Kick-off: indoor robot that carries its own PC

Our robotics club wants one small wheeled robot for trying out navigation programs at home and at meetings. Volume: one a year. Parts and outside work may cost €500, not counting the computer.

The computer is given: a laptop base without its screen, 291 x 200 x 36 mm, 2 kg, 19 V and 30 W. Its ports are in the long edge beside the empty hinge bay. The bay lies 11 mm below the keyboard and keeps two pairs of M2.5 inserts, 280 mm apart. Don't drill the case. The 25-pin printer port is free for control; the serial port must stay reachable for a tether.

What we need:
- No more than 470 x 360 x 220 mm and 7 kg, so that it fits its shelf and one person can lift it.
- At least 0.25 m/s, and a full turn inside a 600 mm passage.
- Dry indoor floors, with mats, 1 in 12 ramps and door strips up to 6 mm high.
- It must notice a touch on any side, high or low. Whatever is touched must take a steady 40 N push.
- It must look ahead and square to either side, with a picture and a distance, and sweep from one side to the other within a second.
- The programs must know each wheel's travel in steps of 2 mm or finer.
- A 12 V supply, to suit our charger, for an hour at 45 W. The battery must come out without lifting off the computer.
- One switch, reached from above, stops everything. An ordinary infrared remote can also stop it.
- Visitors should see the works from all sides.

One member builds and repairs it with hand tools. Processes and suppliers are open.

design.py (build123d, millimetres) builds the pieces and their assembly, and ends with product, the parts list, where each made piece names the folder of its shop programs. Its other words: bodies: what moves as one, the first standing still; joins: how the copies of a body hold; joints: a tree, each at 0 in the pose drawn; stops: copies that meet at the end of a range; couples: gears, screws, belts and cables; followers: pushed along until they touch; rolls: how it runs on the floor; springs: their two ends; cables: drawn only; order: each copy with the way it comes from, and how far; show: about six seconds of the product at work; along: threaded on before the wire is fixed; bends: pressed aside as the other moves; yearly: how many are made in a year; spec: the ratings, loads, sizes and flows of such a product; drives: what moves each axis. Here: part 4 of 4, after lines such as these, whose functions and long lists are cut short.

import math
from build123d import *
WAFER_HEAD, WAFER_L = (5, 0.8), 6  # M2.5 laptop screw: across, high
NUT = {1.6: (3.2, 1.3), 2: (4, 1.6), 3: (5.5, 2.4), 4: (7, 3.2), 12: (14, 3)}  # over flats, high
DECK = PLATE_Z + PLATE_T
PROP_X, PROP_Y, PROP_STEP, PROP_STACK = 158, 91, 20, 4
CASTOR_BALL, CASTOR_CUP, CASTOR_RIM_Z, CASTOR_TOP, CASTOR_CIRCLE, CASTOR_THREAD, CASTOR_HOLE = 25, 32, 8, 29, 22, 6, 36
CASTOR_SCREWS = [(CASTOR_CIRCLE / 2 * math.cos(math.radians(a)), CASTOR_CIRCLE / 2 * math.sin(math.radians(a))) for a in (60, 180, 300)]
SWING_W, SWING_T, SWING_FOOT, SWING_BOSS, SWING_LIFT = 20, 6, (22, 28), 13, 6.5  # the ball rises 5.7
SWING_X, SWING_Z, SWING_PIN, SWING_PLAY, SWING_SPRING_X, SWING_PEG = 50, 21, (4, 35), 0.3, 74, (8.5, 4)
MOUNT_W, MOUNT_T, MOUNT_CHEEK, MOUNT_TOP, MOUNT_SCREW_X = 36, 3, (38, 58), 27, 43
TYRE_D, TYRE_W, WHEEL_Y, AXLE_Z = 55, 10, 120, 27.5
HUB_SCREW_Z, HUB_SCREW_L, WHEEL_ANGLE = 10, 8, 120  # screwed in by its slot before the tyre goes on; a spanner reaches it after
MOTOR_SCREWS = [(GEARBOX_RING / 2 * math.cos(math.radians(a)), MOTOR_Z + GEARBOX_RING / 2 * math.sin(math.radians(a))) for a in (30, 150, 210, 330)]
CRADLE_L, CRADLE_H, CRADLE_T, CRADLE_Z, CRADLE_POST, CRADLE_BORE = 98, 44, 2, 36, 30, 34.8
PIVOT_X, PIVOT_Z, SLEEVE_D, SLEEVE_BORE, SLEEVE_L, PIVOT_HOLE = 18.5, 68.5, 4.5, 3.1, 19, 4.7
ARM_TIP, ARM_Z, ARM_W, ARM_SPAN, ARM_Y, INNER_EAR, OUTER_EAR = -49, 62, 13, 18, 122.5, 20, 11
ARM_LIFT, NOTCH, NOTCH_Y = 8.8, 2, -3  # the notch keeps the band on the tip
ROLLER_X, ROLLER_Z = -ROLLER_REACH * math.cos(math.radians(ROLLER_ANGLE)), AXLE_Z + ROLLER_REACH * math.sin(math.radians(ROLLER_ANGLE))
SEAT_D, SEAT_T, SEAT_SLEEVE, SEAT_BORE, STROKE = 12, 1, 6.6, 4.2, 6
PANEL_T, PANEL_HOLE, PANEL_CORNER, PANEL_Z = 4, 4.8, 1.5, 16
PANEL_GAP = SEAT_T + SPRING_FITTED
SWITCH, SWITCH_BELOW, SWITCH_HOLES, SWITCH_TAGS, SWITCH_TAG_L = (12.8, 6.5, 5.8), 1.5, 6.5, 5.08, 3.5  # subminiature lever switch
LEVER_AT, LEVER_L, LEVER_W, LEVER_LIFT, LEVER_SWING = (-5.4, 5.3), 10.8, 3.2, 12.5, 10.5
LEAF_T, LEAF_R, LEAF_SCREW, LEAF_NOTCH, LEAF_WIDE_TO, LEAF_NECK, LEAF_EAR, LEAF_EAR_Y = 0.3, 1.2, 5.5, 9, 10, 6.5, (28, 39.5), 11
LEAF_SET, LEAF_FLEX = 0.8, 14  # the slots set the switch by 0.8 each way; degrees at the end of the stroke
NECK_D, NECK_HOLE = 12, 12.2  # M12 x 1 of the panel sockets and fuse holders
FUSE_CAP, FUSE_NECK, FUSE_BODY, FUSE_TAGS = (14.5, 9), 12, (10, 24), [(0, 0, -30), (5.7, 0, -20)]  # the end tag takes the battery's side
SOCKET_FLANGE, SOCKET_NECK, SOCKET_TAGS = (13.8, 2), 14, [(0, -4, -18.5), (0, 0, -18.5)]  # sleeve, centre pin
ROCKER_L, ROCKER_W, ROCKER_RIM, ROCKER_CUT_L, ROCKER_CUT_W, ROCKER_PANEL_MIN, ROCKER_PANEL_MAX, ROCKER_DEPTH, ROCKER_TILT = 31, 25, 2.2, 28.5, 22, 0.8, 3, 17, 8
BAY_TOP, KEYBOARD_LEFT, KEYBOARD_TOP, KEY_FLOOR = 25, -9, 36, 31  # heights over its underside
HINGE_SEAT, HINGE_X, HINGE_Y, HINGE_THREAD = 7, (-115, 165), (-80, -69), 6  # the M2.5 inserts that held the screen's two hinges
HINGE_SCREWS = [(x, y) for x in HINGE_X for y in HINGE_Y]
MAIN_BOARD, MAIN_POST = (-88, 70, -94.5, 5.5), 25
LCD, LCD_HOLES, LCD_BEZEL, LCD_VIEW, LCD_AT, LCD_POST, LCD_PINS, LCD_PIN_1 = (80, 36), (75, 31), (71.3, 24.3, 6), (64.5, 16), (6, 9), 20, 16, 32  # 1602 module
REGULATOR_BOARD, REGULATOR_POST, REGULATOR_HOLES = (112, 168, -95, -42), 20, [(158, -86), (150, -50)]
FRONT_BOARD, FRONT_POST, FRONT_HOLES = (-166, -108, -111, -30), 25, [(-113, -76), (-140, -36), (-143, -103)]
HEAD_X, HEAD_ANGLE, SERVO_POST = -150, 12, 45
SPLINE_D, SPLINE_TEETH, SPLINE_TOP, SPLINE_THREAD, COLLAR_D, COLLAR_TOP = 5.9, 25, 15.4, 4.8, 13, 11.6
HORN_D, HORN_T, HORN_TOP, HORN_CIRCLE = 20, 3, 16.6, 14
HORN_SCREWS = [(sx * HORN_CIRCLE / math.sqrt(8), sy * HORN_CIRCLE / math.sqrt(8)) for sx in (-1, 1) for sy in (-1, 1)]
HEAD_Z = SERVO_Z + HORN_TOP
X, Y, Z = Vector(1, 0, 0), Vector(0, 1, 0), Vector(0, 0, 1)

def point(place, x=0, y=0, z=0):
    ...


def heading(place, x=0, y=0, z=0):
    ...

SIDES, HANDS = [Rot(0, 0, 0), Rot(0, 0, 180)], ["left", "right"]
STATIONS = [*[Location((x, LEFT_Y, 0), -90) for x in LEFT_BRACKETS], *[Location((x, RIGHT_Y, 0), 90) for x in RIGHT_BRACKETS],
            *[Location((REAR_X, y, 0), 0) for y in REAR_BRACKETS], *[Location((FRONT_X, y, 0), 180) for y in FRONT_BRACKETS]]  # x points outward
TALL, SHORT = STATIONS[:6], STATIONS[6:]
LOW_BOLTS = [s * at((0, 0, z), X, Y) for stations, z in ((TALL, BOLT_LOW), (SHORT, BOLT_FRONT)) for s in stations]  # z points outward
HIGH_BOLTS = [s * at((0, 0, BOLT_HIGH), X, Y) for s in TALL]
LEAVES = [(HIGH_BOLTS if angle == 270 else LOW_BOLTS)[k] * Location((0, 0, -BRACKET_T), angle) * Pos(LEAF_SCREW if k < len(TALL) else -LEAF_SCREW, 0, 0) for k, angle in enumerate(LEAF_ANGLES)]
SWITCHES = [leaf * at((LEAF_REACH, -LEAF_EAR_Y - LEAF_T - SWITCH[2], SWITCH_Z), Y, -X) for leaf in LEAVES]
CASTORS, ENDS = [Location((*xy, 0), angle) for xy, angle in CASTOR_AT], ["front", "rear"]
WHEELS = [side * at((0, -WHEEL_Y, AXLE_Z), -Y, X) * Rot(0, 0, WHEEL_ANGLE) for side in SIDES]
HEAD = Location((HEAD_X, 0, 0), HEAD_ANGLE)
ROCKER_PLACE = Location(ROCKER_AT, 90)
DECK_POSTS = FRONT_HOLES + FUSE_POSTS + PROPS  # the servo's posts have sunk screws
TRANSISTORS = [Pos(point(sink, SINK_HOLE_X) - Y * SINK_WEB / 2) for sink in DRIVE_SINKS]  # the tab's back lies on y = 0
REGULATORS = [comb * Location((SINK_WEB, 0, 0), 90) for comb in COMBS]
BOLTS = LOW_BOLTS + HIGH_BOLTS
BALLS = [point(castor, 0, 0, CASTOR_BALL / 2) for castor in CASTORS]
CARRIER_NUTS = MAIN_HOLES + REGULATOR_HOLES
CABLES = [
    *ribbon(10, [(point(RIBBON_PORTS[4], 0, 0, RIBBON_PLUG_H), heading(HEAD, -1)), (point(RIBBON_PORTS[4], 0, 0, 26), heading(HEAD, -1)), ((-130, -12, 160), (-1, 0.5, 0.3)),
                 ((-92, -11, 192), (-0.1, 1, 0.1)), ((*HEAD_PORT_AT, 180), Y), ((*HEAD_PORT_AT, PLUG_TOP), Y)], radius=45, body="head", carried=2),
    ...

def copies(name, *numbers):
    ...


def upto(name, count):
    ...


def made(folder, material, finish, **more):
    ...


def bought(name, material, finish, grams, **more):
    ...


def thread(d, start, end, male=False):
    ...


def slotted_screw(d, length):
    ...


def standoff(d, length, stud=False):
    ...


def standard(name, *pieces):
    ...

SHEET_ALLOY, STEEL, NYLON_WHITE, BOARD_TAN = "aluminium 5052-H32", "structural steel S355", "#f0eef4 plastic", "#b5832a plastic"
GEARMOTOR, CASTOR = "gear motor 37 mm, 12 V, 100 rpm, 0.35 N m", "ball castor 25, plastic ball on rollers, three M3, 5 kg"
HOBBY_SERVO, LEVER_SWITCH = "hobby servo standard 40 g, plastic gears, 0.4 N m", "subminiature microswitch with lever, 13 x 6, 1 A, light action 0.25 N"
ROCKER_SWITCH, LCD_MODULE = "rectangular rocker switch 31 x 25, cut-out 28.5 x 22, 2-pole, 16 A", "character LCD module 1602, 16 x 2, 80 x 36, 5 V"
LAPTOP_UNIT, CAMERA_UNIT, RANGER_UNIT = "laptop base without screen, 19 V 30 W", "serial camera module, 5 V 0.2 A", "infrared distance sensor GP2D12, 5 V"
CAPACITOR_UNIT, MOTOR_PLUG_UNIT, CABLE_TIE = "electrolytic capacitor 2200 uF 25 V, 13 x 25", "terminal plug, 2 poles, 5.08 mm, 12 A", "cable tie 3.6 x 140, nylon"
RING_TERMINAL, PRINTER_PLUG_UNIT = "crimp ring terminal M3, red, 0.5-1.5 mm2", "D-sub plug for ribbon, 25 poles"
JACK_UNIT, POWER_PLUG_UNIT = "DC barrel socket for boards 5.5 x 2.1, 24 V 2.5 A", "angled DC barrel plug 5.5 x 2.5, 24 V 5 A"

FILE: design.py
SOCKET_THREAD, FUSE_THREAD = [[thread(NECK_D, (0, 0, 0), (0, 0, -length), True)] for length in (SOCKET_NECK, FUSE_NECK)]
PIECES = {
    "Base plate": made("base_plate", SHEET_ALLOY, "#6a6866 anodised aluminium"),
    "Castor arm": made("castor_arm", "PA12", NYLON_WHITE),
    "Castor mount": made("castor_mount", "PA12", NYLON_WHITE),
    "Front castor spring": made("front_castor_spring", "stainless steel 304", "stainless steel"),
    "Rear castor spring": made("rear_castor_spring", "stainless steel 304", "stainless steel"),
    "Drive housing": made("drive_housing", "aluminium 6063-T6", "aluminium"),
    "Motor cradle": made("motor_cradle", SHEET_ALLOY, "aluminium"),
    "Wheel centre": made("wheel_centre", "aluminium 6061-T6", "aluminium"),
    "Tyre": made("tyre", "rubber NR", "#3c3a3c rubber"),
    "Odometer strap": made("odometer_strap", SHEET_ALLOY, "aluminium"),
    "Odometer arm": made("odometer_arm", "steel C45", "zinc steel"),
    "Pivot sleeve": made("pivot_sleeve", "brass C360", "brass"),
    "Odometer block": made("odometer_block", "PA12", NYLON_WHITE),
    "Odometer roller": made("odometer_roller", "brass C360", "brass"),
    "Odometer disc": made("odometer_disc", "ABS", "black plastic"),
    "Tall bracket": made("tall_bracket", STEEL, "zinc steel"),
    "Short bracket": made("short_bracket", STEEL, "zinc steel"),
    "Spring seat": made("spring_seat", "brass C360", "nickel"),
    "Bumper spring": made("bumper_spring", "stainless steel 304", "stainless steel"),
    "Switch leaf": made("switch_leaf", "stainless spring steel 301", "stainless steel", flexible=True),
    "Left panel": made("left_panel", "acrylic", "clear"),
    "Right panel": made("right_panel", "acrylic", "clear"),
    "Rear panel": made("rear_panel", "acrylic", "clear"),
    "Front panel": made("front_panel", "acrylic", "clear"),
    "Battery strap": made("battery_strap", SHEET_ALLOY, "aluminium"),
    "Battery pad": made("battery_pad", "foam", "black rubber"),
    "Fuse plate": made("fuse_plate", SHEET_ALLOY, "aluminium"),
    "Board carrier": made("board_carrier", SHEET_ALLOY, "aluminium"),
    "Head strip": made("head_strip", SHEET_ALLOY, "aluminium"),
    "Laptop pad": made("laptop_pad", "PA12", NYLON_WHITE),
    "Switch bed": made("switch_bed", "PA12", NYLON_WHITE),
    "Insulating sheet": made("insulating_sheet", "ABS", "#17936c plastic"),
    "Driver sink": made("driver_sink", "aluminium 6063-T6", "#1b1b1e anodised aluminium"),
    "Regulator sink": made("regulator_sink", "aluminium 6063-T6", "#1b1b1e anodised aluminium"),
    "Main board": made("main_board", "FR4", BOARD_TAN),
    "Regulator board": made("regulator_board", "FR4", BOARD_TAN),
    "Front board": made("front_board", "FR4", BOARD_TAN),
    "Head board": made("head_board", "FR4", BOARD_TAN),
    "Castor cup": bought(CASTOR, "ABS", "black plastic", 9, threads=[thread(3, (*xy, CASTOR_TOP), (*xy, CASTOR_TOP - CASTOR_THREAD)) for xy in CASTOR_SCREWS]),
    "Castor ball": bought(CASTOR, "acetal (POM)", "black plastic", 11.5),
    "Gearmotor": bought(GEARMOTOR, "steel", "zinc steel", 158, threads=[thread(3, (x, AXLE_Z - z, 0), (x, AXLE_Z - z, -3)) for x, z in MOTOR_SCREWS]),
    "Gearmotor shaft": bought(GEARMOTOR, "steel", "steel", 7),
    "Servo": bought(HOBBY_SERVO, "PA6-GF30", "black plastic", 38.8),
    "Servo output": bought(HOBBY_SERVO, "brass", "brass", 1.2, threads=[thread(3, (0, 0, SPLINE_TOP), (0, 0, SPLINE_TOP - SPLINE_THREAD))]),
    "Servo horn": bought("round servo horn, aluminium, 25 teeth, four M3 on 14", "aluminium", "aluminium", 2.4, threads=[thread(3, (*xy, HORN_TOP), (*xy, HORN_TOP - HORN_T)) for xy in HORN_SCREWS]),
    "Light barrier": bought("slotted light barrier, two channels, 5 V", "PC", "#2c5a38 plastic", 0.5),
    "Elastic band": bought("elastic cord 1.2 mm", "rubber NR", "#dba674 rubber", 0.2, flexible=True),
    "Switch": bought(LEVER_SWITCH, "PBT", "black plastic", 0.5),
    "Switch lever": bought(LEVER_SWITCH, "stainless steel 301", "stainless steel", 0.1),
    "Main switch": bought(ROCKER_SWITCH, "PA66", "black plastic", 10.9),
    "Rocker": bought(ROCKER_SWITCH, "PA66", "black plastic", 3.6),
    "Battery": bought("NiMH battery pack 12 V 4.5 Ah, ten C cells, with thermal fuse, 130 x 52 x 52", "PVC", "#26262a plastic", 850),
    "Pack plug": bought("keyed battery plug and cable socket, 2 poles, 15 A", "PA66", "white plastic", 5),
    "Receptacle": bought("insulated push-on receptacle 6.3 x 0.8, 15 A", "PA66", "#dfe3e6 plastic", 1.2),
    "Earth ring": bought(RING_TERMINAL, "copper", "tin", 0.42),
    "Earth sleeve": bought(RING_TERMINAL, "PVC", "#d42a22 plastic", 0.08),
    "Converter": bought("step-up converter 12 V to 19 V 45 W with a 10 V cut-off, potted", "aluminium", "#1b1b1e anodised aluminium", 110),
    "Fuse holder": bought("panel fuse holder M12 for 5 x 20, with a slow 8 A fuse", "PA66", "black plastic", 7, threads=FUSE_THREAD),
    "Charge fuse holder": bought("panel fuse holder M12 for 5 x 20, with a slow 2 A fuse", "PA66", "black plastic", 7, threads=FUSE_THREAD),
    "Charge socket": bought("DC barrel socket, panel 7.4 x 5.0, M12, 24 V 5 A", "PA66", "#303034 plastic", 4, threads=SOCKET_THREAD),
    "Battery socket": bought("DC barrel socket, panel 5.5 x 2.5, M12, 24 V 10 A", "PA66", "#303034 plastic", 4, threads=SOCKET_THREAD),
    "Battery plug": bought("DC barrel plug 5.5 x 2.5, 24 V 10 A", "PA66", "#303034 plastic", 6),
    "Socket nut": bought("panel nut M12 x 1", "brass", "nickel", 1.5, threads=[thread(NECK_D, (0, 0, 0), (0, 0, NUT[NECK_D][1]))]),
    "Power plug": bought(POWER_PLUG_UNIT, "PVC", "black plastic", 4),
    "Power plug ring": bought(POWER_PLUG_UNIT, "PVC", "#9a9ca4 plastic", 0.2),
    "Laptop case": bought(LAPTOP_UNIT, "ABS", "#c4c3c8 plastic", 620, threads=[thread(2.5, (*xy, BAY_TOP), (*xy, BAY_TOP - HINGE_THREAD)) for xy in HINGE_SCREWS]),
    "Laptop letter keys": bought(LAPTOP_UNIT, "ABS", "#bcb8ba plastic", 110),
    "Laptop control keys": bought(LAPTOP_UNIT, "ABS", "#8b8b90 plastic", 80),
    "Laptop boards": bought(LAPTOP_UNIT, "FR4", "#14502e plastic", 420),
    "Laptop ports and drives": bought(LAPTOP_UNIT, "steel", "nickel", 660),
    "Laptop chips and inserts": bought(LAPTOP_UNIT, "epoxy", "black plastic", 90),
    "Laptop sockets": bought(LAPTOP_UNIT, "PA66", "#cfc8bc plastic", 18),
    "Laptop flex": bought(LAPTOP_UNIT, "polyimide", "#9a4a10 plastic", 2),
    "Camera board": bought(CAMERA_UNIT, "FR4", "#17482c plastic", 18),
    "Camera lens": bought(CAMERA_UNIT, "ABS", "#4a4a4e plastic", 6),
    "Camera parts": bought(CAMERA_UNIT, "PA66", "#dfe3e6 plastic", 1),
    "Ranger": bought(RANGER_UNIT, "ABS", "black plastic", 3.2),
    "Ranger board": bought(RANGER_UNIT, "FR4", "#17482c plastic", 0.1),
    "Ranger socket": bought(RANGER_UNIT, "PA66", "white plastic", 0.3),
    "Display board": bought(LCD_MODULE, "FR4", "#1c6a40 plastic", 9.7),
    "Display bezel": bought(LCD_MODULE, "mild steel", "black paint", 8),
    "Display glass": bought(LCD_MODULE, "glass", "#2e281c plastic", 15),
    "Display header": bought("pin header and socket, 16 poles, 2.54 mm", "PBT", "black plastic", 2),
    "Infrared receiver": bought("infrared receiver 38 kHz in a screening can, 5 V", "steel", "tin", 2.5),
    "Motor transistor": bought("MOSFET IRLZ44N, TO-220, 55 V 47 A", "copper", "black plastic", 2),
    "Regulator": bought("regulator L7805, TO-220, 5 V 1.5 A", "copper", "black plastic", 2),
    "Relay": bought("relay, two changeover contacts, 12 V coil, 8 A", "PBT", "#1c1c20 plastic", 18),
    "Large capacitor": bought(CAPACITOR_UNIT, "aluminium", "#2a9be8 plastic", 5),
    "Capacitor top": bought(CAPACITOR_UNIT, "aluminium", "aluminium", 0.1),
    "Small capacitor": bought("electrolytic capacitor 47 uF 25 V, 5 x 11", "aluminium", "#2a9be8 plastic", 0.5),
    "Reset button": bought("push button for boards, 0.1 A", "PC", "#d8201c plastic", 1.2),
    "Jack": bought(JACK_UNIT, "PBT", "black plastic", 1.6),
    "Jack pin": bought(JACK_UNIT, "brass", "nickel", 0.2),
    "Angled plug": bought("angled DC barrel plug 5.5 x 2.1, 24 V 2 A", "PVC", "black plastic", 5),
    "Odometer plug": bought("keyed plug on a locking header, 4 poles, 2.54 mm", "PA66", "#ece8e0 plastic", 0.8),
    "Servo plug": bought("servo plug on an angled header, 3 poles", "PBT", "black plastic", 0.6),
    "Sensor plug": bought("flat plug on a header, 5 poles", "PBT", "black plastic", 0.8),
    "Bumper plug": bought("keyed plug on a header, 2 x 8 poles, 2.54 mm", "PBT", "black plastic", 1.8),
    "Ribbon header": bought("box header, 10 poles, 2.54 mm", "PBT", "#d4d8e6 plastic", 1.3),
    "Ribbon plug": bought("ribbon plug, 10 poles, keyed", "PBT", "#d4d8e6 plastic", 1.2),
    "Terminal": bought("spring terminal, 2 poles, 5.08 mm, 12 A", "PA66", "#e8862a plastic", 1.5),
    "Motor socket": bought("terminal socket, 2 poles, 5.08 mm, 12 A", "PA66", "#4a484c plastic", 1),
    "Motor plug": bought(MOTOR_PLUG_UNIT, "PA66", "#3a383c plastic", 2.6),
    "Motor plug grip": bought(MOTOR_PLUG_UNIT, "PA66", "#4a8cd0 plastic", 0.4),
    "Printer plug": bought(PRINTER_PLUG_UNIT, "PBT", "#1c78d8 plastic", 7.7),
    "Printer plug flange": bought(PRINTER_PLUG_UNIT, "steel", "nickel", 1.3),
    "Mouse plug": bought("PS/2 plug", "PVC", "#3fb890 plastic", 6),
    "Mouse socket": bought("PS/2 cable socket", "PVC", "black plastic", 7),
    "Drive connector": bought("disk-drive plug and socket, 4 poles, 8 A", "PA66", "#e4e4ec plastic", 6),
    "Sleeving": bought("insulating sleeving, bore 6, wall 1.2", "silicone", "black rubber", 1.5),
    "Tape": bought("insulating tape", "PVC", "black plastic", 0.1, flexible=True),
    "Corner tie": bought(CABLE_TIE, "PA66", "black plastic", 0.5, flexible=True),
    **{f"{name} tie": bought(CABLE_TIE, "PA66", "#c8ccd4 plastic", 0.4, flexible=True) for name in ("Ranger", "Mouse", "Socket", "Bracket", "Loom", "Sleeving")},
    **{name: slotted_screw(3, 8) for name in ("Wall screw", "Earth screw")},
    "Bumper bolt": slotted_screw(4, 25),
    "Hub screw": bought(f"slotted hexagon head screw M3 x {HUB_SCREW_L}", "steel", "zinc steel", 0.8, threads=[thread(3, (0, 0, 0), (0, 0, -HUB_SCREW_L), True)]),
    "Carrier screw": bought(f"cross-recessed wafer head screw M2.5 x {WAFER_L}", "steel", "blackened steel", 0.3, threads=[thread(2.5, (0, 0, 0), (0, 0, -WAFER_L), True)]),
    "Cradle post": standoff(3, CRADLE_POST),
    **{name: standoff(3, SERVO_POST) for name in ("Servo post", "Fuse post")},
    "Prop foot": standoff(3, PROP_STEP),
    "Front post": standoff(3, FRONT_POST),

    "Display post": standoff(2.5, LCD_POST),
    "Prop": standoff(3, PROP_STEP, True),
    "Main post": standoff(3, MAIN_POST, True),
    "Regulator post": standoff(3, REGULATOR_POST, True),
    **standard("ISO7380 M4x16", "Foot screw"),
    **standard("ISO7380 M4x6", "Strap screw"),
    **standard("ISO7380 M3x8", "Supply screw", "Post screw"),
    **standard("ISO10642 M4x10", "Housing screw", "Sunk foot screw"),
    **standard("ISO10642 M3x8", "Servo post screw"),
    **standard("ISO7045 M3x25", "Pivot screw"),
    **standard("ISO7045 M3x10", "Castor screw"),
    **standard("ISO7045 M3x8", "Cradle screw", "Servo screw", "Fuse plate screw"),
    **standard("ISO7045 M3x6", "Board screw"),
    **standard("ISO7045 M3x5", "Motor screw", "Tab screw", "Spline screw", "Horn screw"),
    **standard("ISO7045 M2.5x6", "Display screw"),
    **standard("ISO7045 M2x6", "Strip screw", "Camera screw"),
    **standard("ISO7045 M2x3", "Leaf screw"),
    **standard("ISO7045 M1.6x8", "Switch screw"),
    **standard("TAPPING 2.9x9.5", "Pad screw", "Mount screw"),
    **standard("TAPPING 2.2x9.5", "Block screw"),
    **standard("CLINCH M4", "Strap nut"),
    **standard("CLINCH M3", "Carrier nut"),
    **standard("ISO4032 M4", "Housing nut", "Foot nut", "Bumper nut"),
    **standard("ISO4032 M3", "Pivot nut", "Plate nut"),
    **standard("ISO10511 M3", "Earth nut"),
    **standard("ISO7089 M3", "Earth washer", "Servo washer"),
    **standard("ISO4032 M2", "Strip nut", "Camera nut"),
    **standard("ISO4032 M1.6", "Switch nut"),
    **standard("ISO2338 4x35", "Castor pin"),
    **standard("ISO2338 2x14", "Roller pin"),
}

BUMPERS = ["left bumper", "right bumper", "rear bumper", "front bumper"]  # each hangs on two stations
PANELS = ["Left panel-1", "Right panel-1", "Rear panel-1", "Front panel-1"]
CASTOR_SPRING_COPIES = [f"{end.title()} castor spring-1" for end in ENDS]
BRACKET_COPIES = upto("Tall bracket", 6) + upto("Short bracket", 6)
LAPTOP_COPIES = [f"{name}-1" for name, piece in PIECES.items() if piece.get("bought") == LAPTOP_UNIT]
RANGER_COPIES = ["Ranger-1", "Ranger board-1", "Ranger socket-1"]
CAMERA_COPIES, DISPLAY_COPIES = ["Camera board-1", "Camera lens-1", "Camera parts-1"], ["Display board-1", "Display bezel-1", "Display glass-1"]
ON_MAIN = [*upto("Relay", 2), *upto("Small capacitor", 2), "Reset button-1", "Odometer plug-1", "Servo plug-1", *upto("Ribbon header", 2), *upto("Terminal", 2),
           *upto("Motor socket", 2), "Display header-1"]
ON_FRONT, ON_HEAD = ["Infrared receiver-1", *copies("Ribbon header", 3, 4)], ["Ribbon header-5", "Sensor plug-1"]
DOWN = -Z


def put(names, way=Z, travel=60, **more):
    return {"put": [names] if isinstance(names, str) else names, "from": list(way), "travel": travel, **more}


def group(name, *steps):
    return {"group": name, "steps": list(steps)}


def some(name, k, each):
    """The k-th set of that many copies."""
    return copies(name, *range(k * each + 1, (k + 1) * each + 1))


def castor_steps(k):
    n = k + 1
    return [put(f"Castor mount-{n}"), put(some("Mount screw", k, 2), DOWN), put(CASTOR_SPRING_COPIES[k]),
            group(f"castor {n}", {"put": [f"Castor arm-{n}"]}, put([f"Castor cup-{n}", f"Castor ball-{n}"], DOWN), put(some("Castor screw", k, 3))),
            put(f"@castor {n}"), put(f"Castor pin-{n}", heading(CASTORS[k], 0, 1), 40)]


def drive_steps(k):
    n, out = k + 1, heading(SIDES[k], 0, -1)
    socket = [put("Battery socket-1", out), put("Socket nut-1", -out), put("Earth screw-1", out), put("Earth washer-1", -out), put(["Earth ring-1", "Earth sleeve-1"], -out),
              put("Earth nut-1", -out), {"put": ["Sleeving-1"], "in_place": "threaded"}, {"put": upto("Sleeving tie", 2), "in_place": "tied"}] if k == 0 else []
    return [
        group(f"drive {n}", {"put": [f"Drive housing-{n}"]}, *socket, put([f"Gearmotor-{n}", f"Gearmotor shaft-{n}"], -out), put(some("Motor screw", k, 4), out),
              put(some("Cradle post", k, 4), -out), put(some("Wall screw", k, 4), out), put(f"Motor cradle-{n}", -out), put(some("Cradle screw", k, 4), -out)),
        put(f"@drive {n}", out, 90), put(some("Housing screw", k, 2), DOWN), put(some("Housing nut", k, 2), path=[[0, 0, 8], list(out * -20), [0, 0, 90]]),
        put(f"Wheel centre-{n}", out), put(f"Hub screw-{n}", heading(WHEELS[k], 0, 1), 30), put(f"Tyre-{n}", out),
        group(f"roller {n}", {"put": [f"Odometer roller-{n}"]}, put(f"Odometer disc-{n}", -out)),
        group(f"odometer {n}", {"put": [f"Odometer block-{n}"]}, put(f"Light barrier-{n}", -out), put(f"@roller {n}", DOWN), put(f"Roller pin-{n}", out),
              put(f"Odometer arm-{n}"), put(some("Block screw", k, 2)), put(f"Pivot sleeve-{n}", out)),
        put(f"@odometer {n}"), put(f"Odometer strap-{n}"), put(f"Pivot screw-{n}", out), put(f"Pivot nut-{n}", -out, 15), {"put": [f"Elastic band-{n}"], "in_place": "tied"}]


def bolts_of(b):
    """Numbers of one bumper's bolts, and of their seats, springs and nuts: the two lower ones first."""
    low = [2 * b + 1, 2 * b + 2]
    return low + [len(LOW_BOLTS) + n for n in low if n <= len(HIGH_BOLTS)]


def bracket_steps(k):
    """A bracket takes its seats and its switch on the bench."""
    n, out, side = k + 1, heading(STATIONS[k], 1), heading(LEAVES[k], 0, 1)
    seats = [n, len(LOW_BOLTS) + n] if k < len(TALL) else [n]
    return [group(f"switch {n}", {"put": [f"Switch leaf-{n}"]}, put([f"Switch-{n}", f"Switch lever-{n}"], -side), put(some("Switch screw", k, 2), side), put(some("Switch nut", k, 2), -side)),
            group(f"bracket {n}", {"put": [BRACKET_COPIES[k]]}, put(copies("Spring seat", *seats), out), put(f"@switch {n}", -out, 80), put(some("Leaf screw", k, 2), -out)),
            put(f"@bracket {n}")]


def bumper_steps(b):
    numbers, out = bolts_of(b), heading(STATIONS[2 * b], 1)
    return [put(copies("Bumper spring", *numbers), out), put(PANELS[b], out), put(copies("Bumper bolt", *numbers), out), put(copies("Bumper nut", *numbers), -out, 8)]


def sink_steps(sink, part, screw, place):
    front = heading(place, 0, -1)
    return [group(part.lower(), {"put": [sink]}, put(part, front), put(screw, front)), put("@" + part.lower())]


HEAD_BACK = heading(HEAD, 0, -1)
ORDER = [
    {"put": ["Base plate-1"]}, *castor_steps(0), *castor_steps(1), *drive_steps(0), *drive_steps(1), put("Battery plug-1", -Y, 15),
    *[step for k in range(len(STATIONS)) for step in bracket_steps(k)], put(BRACKET_COPIES[len(STATIONS):]), put(upto("Foot screw", 6) + upto("Sunk foot screw", 6), DOWN), put(upto("Foot nut", 12)),
    *[group(f"strap {k + 1}", {"put": [f"Battery strap-{k + 1}"]}, put(some("Strap nut", k, 2)), put(f"Battery pad-{k + 1}", DOWN, 70)) for k in (0, 1)],
    put("Battery-1", travel=90), put("@strap 1", travel=90), put("@strap 2", travel=90), put(upto("Strap screw", 4), DOWN),
    put(["Converter-1", "Pack plug-1"]), put(upto("Supply screw", 2), DOWN), put(upto("Plate nut", 2)),
    *[step for b in range(4) for step in bumper_steps(b)],
    put([*upto("Servo post", 2), *upto("Front post", 3), *upto("Fuse post", 2), *upto("Prop foot", 2)]), put(upto("Post screw", len(DECK_POSTS)) + upto("Servo post screw", 2), DOWN),
    *[put(some("Prop", k, 2)) for k in range(PROP_STACK - 1)],
    group("fuses", {"put": ["Fuse plate-1"]}, *[step for n, part in enumerate(["Fuse holder-1", "Charge fuse holder-1", "Charge socket-1"], 2) for step in (put(part), put(f"Socket nut-{n}", DOWN))]),
    put("@fuses"), put(upto("Fuse plate screw", 2)), put(["Servo-1", "Servo output-1"]),
    put(upto("Servo washer", 2)), put(upto("Servo screw", 2)), put("Servo horn-1"), put("Spline screw-1"),
    group("front board", {"put": ["Front board-1"]}, put(ON_FRONT), put("Bumper plug-1", DOWN)), put("@front board"), put(upto("Board screw", 3)), put(copies("Ribbon plug", 3, 4)),
    group("head", {"put": ["Head board-1"]}, put(upto("Head strip", 2)), put(upto("Strip screw", 2)), put(upto("Strip nut", 2), DOWN), put(CAMERA_COPIES, -HEAD_BACK),
          put(upto("Camera screw", 2), HEAD_BACK), put(upto("Camera nut", 2), -HEAD_BACK, 5), put(RANGER_COPIES, -HEAD_BACK),
          {"put": ["Ranger tie-1"], "in_place": "tied"}, put(ON_HEAD)),
    put("@head"), put(upto("Horn screw", 4)), put("Ribbon plug-5"),
    put(upto("Laptop pad", 4)), put(upto("Pad screw", 4), DOWN, 90), put(LAPTOP_COPIES, travel=90),
    put(["Printer plug-1", "Printer plug flange-1"], -Y, 15), put(["Power plug-1", "Power plug ring-1"], -Y, 18),
    group("carrier", {"put": ["Board carrier-1"]}, put(upto("Carrier nut", len(CARRIER_NUTS)), DOWN)), put("@carrier"), put(upto("Carrier screw", len(HINGE_SCREWS))),
    group("bed", {"put": ["Switch bed-1"]}, {"put": ["Corner tie-1"], "in_place": "tied"}), put("@bed"),
    group("mouse lead", {"put": ["Insulating sheet-1"]}, put("Tape-1"), put("Mouse socket-1"), put("Mouse plug-1", -X), {"put": ["Mouse tie-1"], "in_place": "tied"}), put("@mouse lead"),
    put(upto("Main post", 5) + upto("Regulator post", 2)),
    group("main board", {"put": ["Main board-1"]}, *[step for k in (0, 1) for step in sink_steps(f"Driver sink-{k + 1}", f"Motor transistor-{k + 1}", f"Tab screw-{k + 1}", TRANSISTORS[k])],
          put(ON_MAIN), *[put([f"Jack-{n}", f"Jack pin-{n}"]) for n in (1, 2)], put(["Large capacitor-1", "Capacitor top-1"]), put(upto("Display post", 2)),
          put(upto("Display screw", 2), DOWN), put(DISPLAY_COPIES), put(copies("Display screw", 3, 4))),
    put("@main board"), put(copies("Board screw", 4, 5, 6, 7, 8)), put(upto("Ribbon plug", 2)),
    *[put([f"Motor plug-{n}", f"Motor plug grip-{n}"], -Y, 15) for n in (1, 2)], put("Angled plug-1", -Y, 15),
    group("regulator board", {"put": ["Regulator board-1"]}, *[step for k in (0, 1)
        for step in sink_steps(f"Regulator sink-{k + 1}", f"Regulator-{k + 1}", f"Tab screw-{k + 3}", REGULATORS[k])],
          put("Terminal-3"), put(["Large capacitor-2", "Capacitor top-2"])),
    put("@regulator board"), put(copies("Board screw", 9, 10)),
    put(["Main switch-1", "Rocker-1"]), put(upto("Receptacle", 4), DOWN, 25), put(upto("Drive connector", 2)),
    {"put": ["Socket tie-1", "Bracket tie-1", "Loom tie-1"], "in_place": "tied"},
]


def hinge(name, on, moves, place, axis, **more):
    return {"name": name, "type": "hinge", "on": on, "moves": moves, "at": list(place), "axis": list(axis), **more}


product = {
    "name": "BOB 2 wheeled PC robot",
    "yearly": 1,
    "pieces": PIECES,
    "bodies": {
        "frame": [],
        **{f"{hand} wheel": [f"{name}-{n}" for name in ("Gearmotor shaft", "Wheel centre", "Tyre", "Hub screw")] for n, hand in enumerate(HANDS, 1)},
        **{f"{hand} odometer": [f"{name}-{k + 1}" for name in ("Odometer arm", "Odometer block", "Roller pin", "Light barrier")] + some("Block screw", k, 2) for k, hand in enumerate(HANDS)},
        **{f"{hand} roller": [f"Odometer roller-{n}", f"Odometer disc-{n}"] for n, hand in enumerate(HANDS, 1)},
        **{f"{end} castor": [f"Castor arm-{k + 1}", f"Castor cup-{k + 1}", *some("Castor screw", k, 3)] for k, end in enumerate(ENDS)},
        **{f"{end} ball": [f"Castor ball-{n}"] for n, end in enumerate(ENDS, 1)},
        "head": ["Servo output-1", "Servo horn-1", "Spline screw-1", *upto("Horn screw", 4), "Head board-1", *ON_HEAD, "Ribbon plug-5", *CAMERA_COPIES, *RANGER_COPIES, "Ranger tie-1",
                 *[copy for name in ("Head strip", "Strip screw", "Strip nut", "Camera screw", "Camera nut") for copy in upto(name, 2)]],
        **{name: [PANELS[b], *copies("Bumper bolt", *bolts_of(b)), *copies("Bumper nut", *bolts_of(b))] for b, name in enumerate(BUMPERS)},
        **{f"switch {k + 1}": [f"Switch leaf-{k + 1}", f"Switch-{k + 1}", *some("Switch screw", k, 2), *some("Switch nut", k, 2)] for k in range(len(LEAVES))},
        **{f"lever {n}": [f"Switch lever-{n}"] for n in range(1, 9)},
        "rocker": ["Rocker-1"]},
    "joins": [
        *[join for n in (1, 2) for join in (
            [f"Castor pin-{n}", f"Castor mount-{n}", "glue"], [f"Jack-{n}", "Main board-1", "solder"], [f"Tyre-{n}", f"Wheel centre-{n}", "glue"],
            [f"Odometer strap-{n}", f"Drive housing-{n}", "glue"],
            [f"Odometer disc-{n}", f"Odometer roller-{n}", "glue"], [f"Roller pin-{n}", f"Odometer block-{n}", "glue"], [f"Light barrier-{n}", f"Odometer block-{n}", "glue"],
            [f"Elastic band-{n}", f"Drive housing-{n}", "tie"], [f"Battery pad-{n}", f"Battery strap-{n}", "glue"],
            [f"Motor transistor-{n}", "Main board-1", "solder"], [f"Regulator-{n}", "Regulator board-1", "solder"])],
        *[[f"Laptop pad-{n}", "Laptop case-1", "glue"] for n in range(1, 5)],
        *[[f"Carrier nut-{n}", "Board carrier-1", "press"] for n in range(1, len(CARRIER_NUTS) + 1)],
        *[[f"Spring seat-{n}", bracket_copy, "glue"] for n, bracket_copy in enumerate(BRACKET_COPIES[:len(LOW_BOLTS)] + BRACKET_COPIES[:len(HIGH_BOLTS)], 1)],
        *[[f"Strap nut-{n}", f"Battery strap-{(n + 1) // 2}", "press"] for n in range(1, 5)],
        ["Ranger-1", "Camera board-1", "glue"], ["Tape-1", "Insulating sheet-1", "glue"], ["Sleeving-1", "Drive housing-1", "press"],
        ["Switch bed-1", "Laptop case-1", "glue"], ["Main switch-1", "Switch bed-1", "snap"],
        # here "glue" is a thread locker that hand tools undo
        *[[f"Bumper nut-{n}", f"Bumper bolt-{n}", "glue"] for n in range(1, len(BOLTS) + 1)],
        *[join for n in (1, 2) for join in ([f"Hub screw-{n}", f"Wheel centre-{n}", "glue"], [f"Pivot nut-{n}", f"Pivot screw-{n}", "glue"])],
        *[[screw, f"Gearmotor-{k + 1}", "glue"] for k in (0, 1) for screw in some("Motor screw", k, 4)],
        *[[screw, "Servo horn-1", "glue"] for screw in upto("Horn screw", 4)], ["Spline screw-1", "Servo output-1", "glue"],
        # a plug that is drawn as one piece with its header pulls off it; only the header is soldered
        *[[part, "Main board-1", "solder"] for part in ON_MAIN + ["Large capacitor-1"]], *[[part, "Regulator board-1", "solder"] for part in ("Terminal-3", "Large capacitor-2")],
        *[[part, "Front board-1", "solder"] for part in ON_FRONT + ["Bumper plug-1"]], *[[part, "Head board-1", "solder"] for part in ON_HEAD], ["Display header-1", "Display board-1", "solder"],
        # here "press" is the grip of a plug's spring contacts
        *[[f"Ribbon plug-{n}", f"Ribbon header-{n}", "press"] for n in range(1, 6)],
        *[[f"Motor plug-{n}", f"Motor socket-{n}", "press"] for n in (1, 2)], *[[f"Receptacle-{n}", "Main switch-1", "press"] for n in range(1, 5)],
        ["Battery plug-1", "Battery socket-1", "press"], ["Power plug-1", "Laptop chips and inserts-1", "press"],
        ["Angled plug-1", "Jack-1", "press"], ["Printer plug-1", "Laptop ports and drives-1", "press"], ["Mouse plug-1", "Mouse socket-1", "press"],
        # cable ties
        ["Mouse tie-1", "Mouse socket-1", "tie"], ["Mouse tie-1", "Insulating sheet-1", "tie"], ["Ranger tie-1", "Ranger-1", "tie"], ["Ranger tie-1", "Camera board-1", "tie"],
        ["Corner tie-1", "Switch bed-1", "tie"], ["Socket tie-1", "Battery plug-1", "tie"], ["Bracket tie-1", "Tall bracket-5", "tie"],
        *[[tie, "Sleeving-1", "tie"] for tie in upto("Sleeving tie", 2)]],
    "joints": [
        *[hinge(f"{hand} wheel", "frame", f"{hand} wheel", place.position, Y) for hand, place in zip(HANDS, WHEELS)],
        hinge("pan", "frame", "head", (HEAD_X, 0, HEAD_Z), Z, range=[-HEAD_ANGLE, 180 - HEAD_ANGLE]),
        *[hinge(f"{hand} odometer", "frame", f"{hand} odometer", point(side, PIVOT_X, -ARM_Y, PIVOT_Z), heading(side, 0, 1), range=[0, ARM_LIFT]) for hand, side in zip(HANDS, SIDES)],
        *[hinge(f"{hand} roller", f"{hand} odometer", f"{hand} roller", point(side, ROLLER_X, -ARM_Y, ROLLER_Z), Y) for hand, side in zip(HANDS, SIDES)],
        *[hinge(f"{end} castor", "frame", f"{end} castor", point(place, SWING_X, 0, SWING_Z), heading(place, 0, 1), range=[0, SWING_LIFT]) for end, place in zip(ENDS, CASTORS)],
        *[hinge(f"{end} ball", f"{end} castor", f"{end} ball", middle, Y) for end, middle in zip(ENDS, BALLS)],  # they roll every way
        # a panel lies loose on its bolts, sprung against their heads, and also rocks when it is hit at one end
        *[{"name": name, "type": "slide", "on": "frame", "moves": name, "at": list(point(LOW_BOLTS[2 * b], 0, 0, PANEL_GAP + PANEL_T / 2)),
           "axis": list(heading(STATIONS[2 * b], -1)), "range": [0, STROKE]} for b, name in enumerate(BUMPERS)],
        *[hinge(f"leaf {n}", "frame", f"switch {n}", point(place, LEAF_WIDE_TO), heading(place, 0, 1), range=[0, LEAF_FLEX], flexes=f"Switch leaf-{n}") for n, place in enumerate(LEAVES, 1)],
        *[hinge(f"lever {n}", f"switch {n}", f"lever {n}", point(place, *LEVER_AT, SWITCH[2] / 2), heading(place, 0, 0, -1), range=[0, LEVER_SWING]) for n, place in enumerate(SWITCHES, 1)],
        hinge("rocker", "frame", "rocker", point(ROCKER_PLACE, 0, 0, ROCKER_RIM / 2), heading(ROCKER_PLACE, 0, 1), range=[0, 2 * ROCKER_TILT], holds_by=["Main switch-1", "Rocker-1"])],
    "stops": [
        *[{"joint": f"{end} castor", "at": lift, "between": [f"Castor arm-{n}", other]} for n, end in enumerate(ENDS, 1) for lift, other in ((0, "Base plate-1"), (SWING_LIFT, f"Castor mount-{n}"))],
        *[stop for b, name in enumerate(BUMPERS) for stop in (
            {"joint": name, "at": 0, "between": [f"Bumper nut-{2 * b + 1}", BRACKET_COPIES[2 * b] if 2 * b < len(TALL) else f"Switch leaf-{2 * b + 1}"]},
            {"joint": name, "at": STROKE, "between": [PANELS[b], f"Spring seat-{2 * b + 1}"]})],
        *[stop for n, hand in enumerate(HANDS, 1) for stop in ({"joint": f"{hand} odometer", "at": 0, "between": [f"Odometer roller-{n}", f"Tyre-{n}"]},
                                                               {"joint": f"{hand} odometer", "at": ARM_LIFT, "between": [f"Odometer arm-{n}", f"Odometer strap-{n}"]})]],
    "couples": [{"follows": f"{hand} roller", "drive": f"{hand} wheel", "between": [f"Odometer roller-{n}", f"Tyre-{n}"], "friction": True} for n, hand in enumerate(HANDS, 1)],
    "followers": [{"joint": f"{name} {n}", "between": [f"Switch {name}-{n}", PANELS[(n - 1) // 2]], "toward": -1} for name in ("leaf", "lever") for n in range(1, 9)],
    "bends": [[f"Elastic band-{n}", other] for n in (1, 2) for other in (f"Odometer arm-{n}", f"Odometer block-{n}", f"Block screw-{2 * n - 1}")],
    "springs": [*[{"copy": f"Bumper spring-{n}", "from": ["frame", list(point(BOLTS[n - 1], 0, 0, SEAT_T))], "to": [name, list(point(BOLTS[n - 1], 0, 0, PANEL_GAP))]}
                  for b, name in enumerate(BUMPERS) for n in bolts_of(b)],
                *[{"copy": copy, "from": ["frame", list(point(place, SWING_SPRING_X, 0, DECK + MOUNT_T))], "to": [f"{end} castor", list(point(place, SWING_SPRING_X, 0, CASTOR_TOP))]}
                  for copy, end, place in zip(CASTOR_SPRING_COPIES, ENDS, CASTORS)]],
    "drives": [*[{"joint": f"{hand} wheel", "by": [f"Gearmotor-{n}", f"Gearmotor shaft-{n}"], "rated": 0.35, "peak": 1.2, "speed": 600} for n, hand in enumerate(HANDS, 1)],
               {"joint": "pan", "by": ["Servo-1", "Servo output-1"], "rated": 0.11, "peak": 0.33, "speed": 260}],  # the servo at 5 V
    "rolls": {"along": [-1, 0, 0], "wheels": [["left wheel", "Tyre-1"], ["right wheel", "Tyre-2"], ["front ball", "Castor ball-1"], ["rear ball", "Castor ball-2"]]},
    "cables": CABLES,
    "order": ORDER,
    "show": [{"move": {"rocker": 2 * ROCKER_TILT}, "seconds": 0.3}, {"move": {"pan": 160}, "seconds": 1}, {"move": {"pan": 90 - HEAD_ANGLE, "roll": 260}, "seconds": 1.6},
             {"move": {"front bumper": STROKE}, "seconds": 0.3}, {"move": {"front bumper": 0, "roll": -60, "pan": 20}, "seconds": 1.6}, {"move": {"rear bumper": STROKE}, "seconds": 0.3},
             {"move": {"rear bumper": 0, "left bumper": STROKE, "right bumper": STROKE, "roll": -30}, "seconds": 0.5},
             {"move": {"left bumper": 0, "right bumper": 0, "roll": 0, "pan": 0}, "seconds": 0.6}],
    "spec": {"grams": 6300, "volts": 12, "watts": 45, "run_hours": 1,
             # the tyres slip at 40 N, which is the most that a bumper or the pair of wheels takes for long
             "loads": [*[{"joint": name, "newtons": 40} for name in BUMPERS], *[{"joint": f"{hand} wheel", "newton_metres": 0.55} for hand in HANDS]]},
}
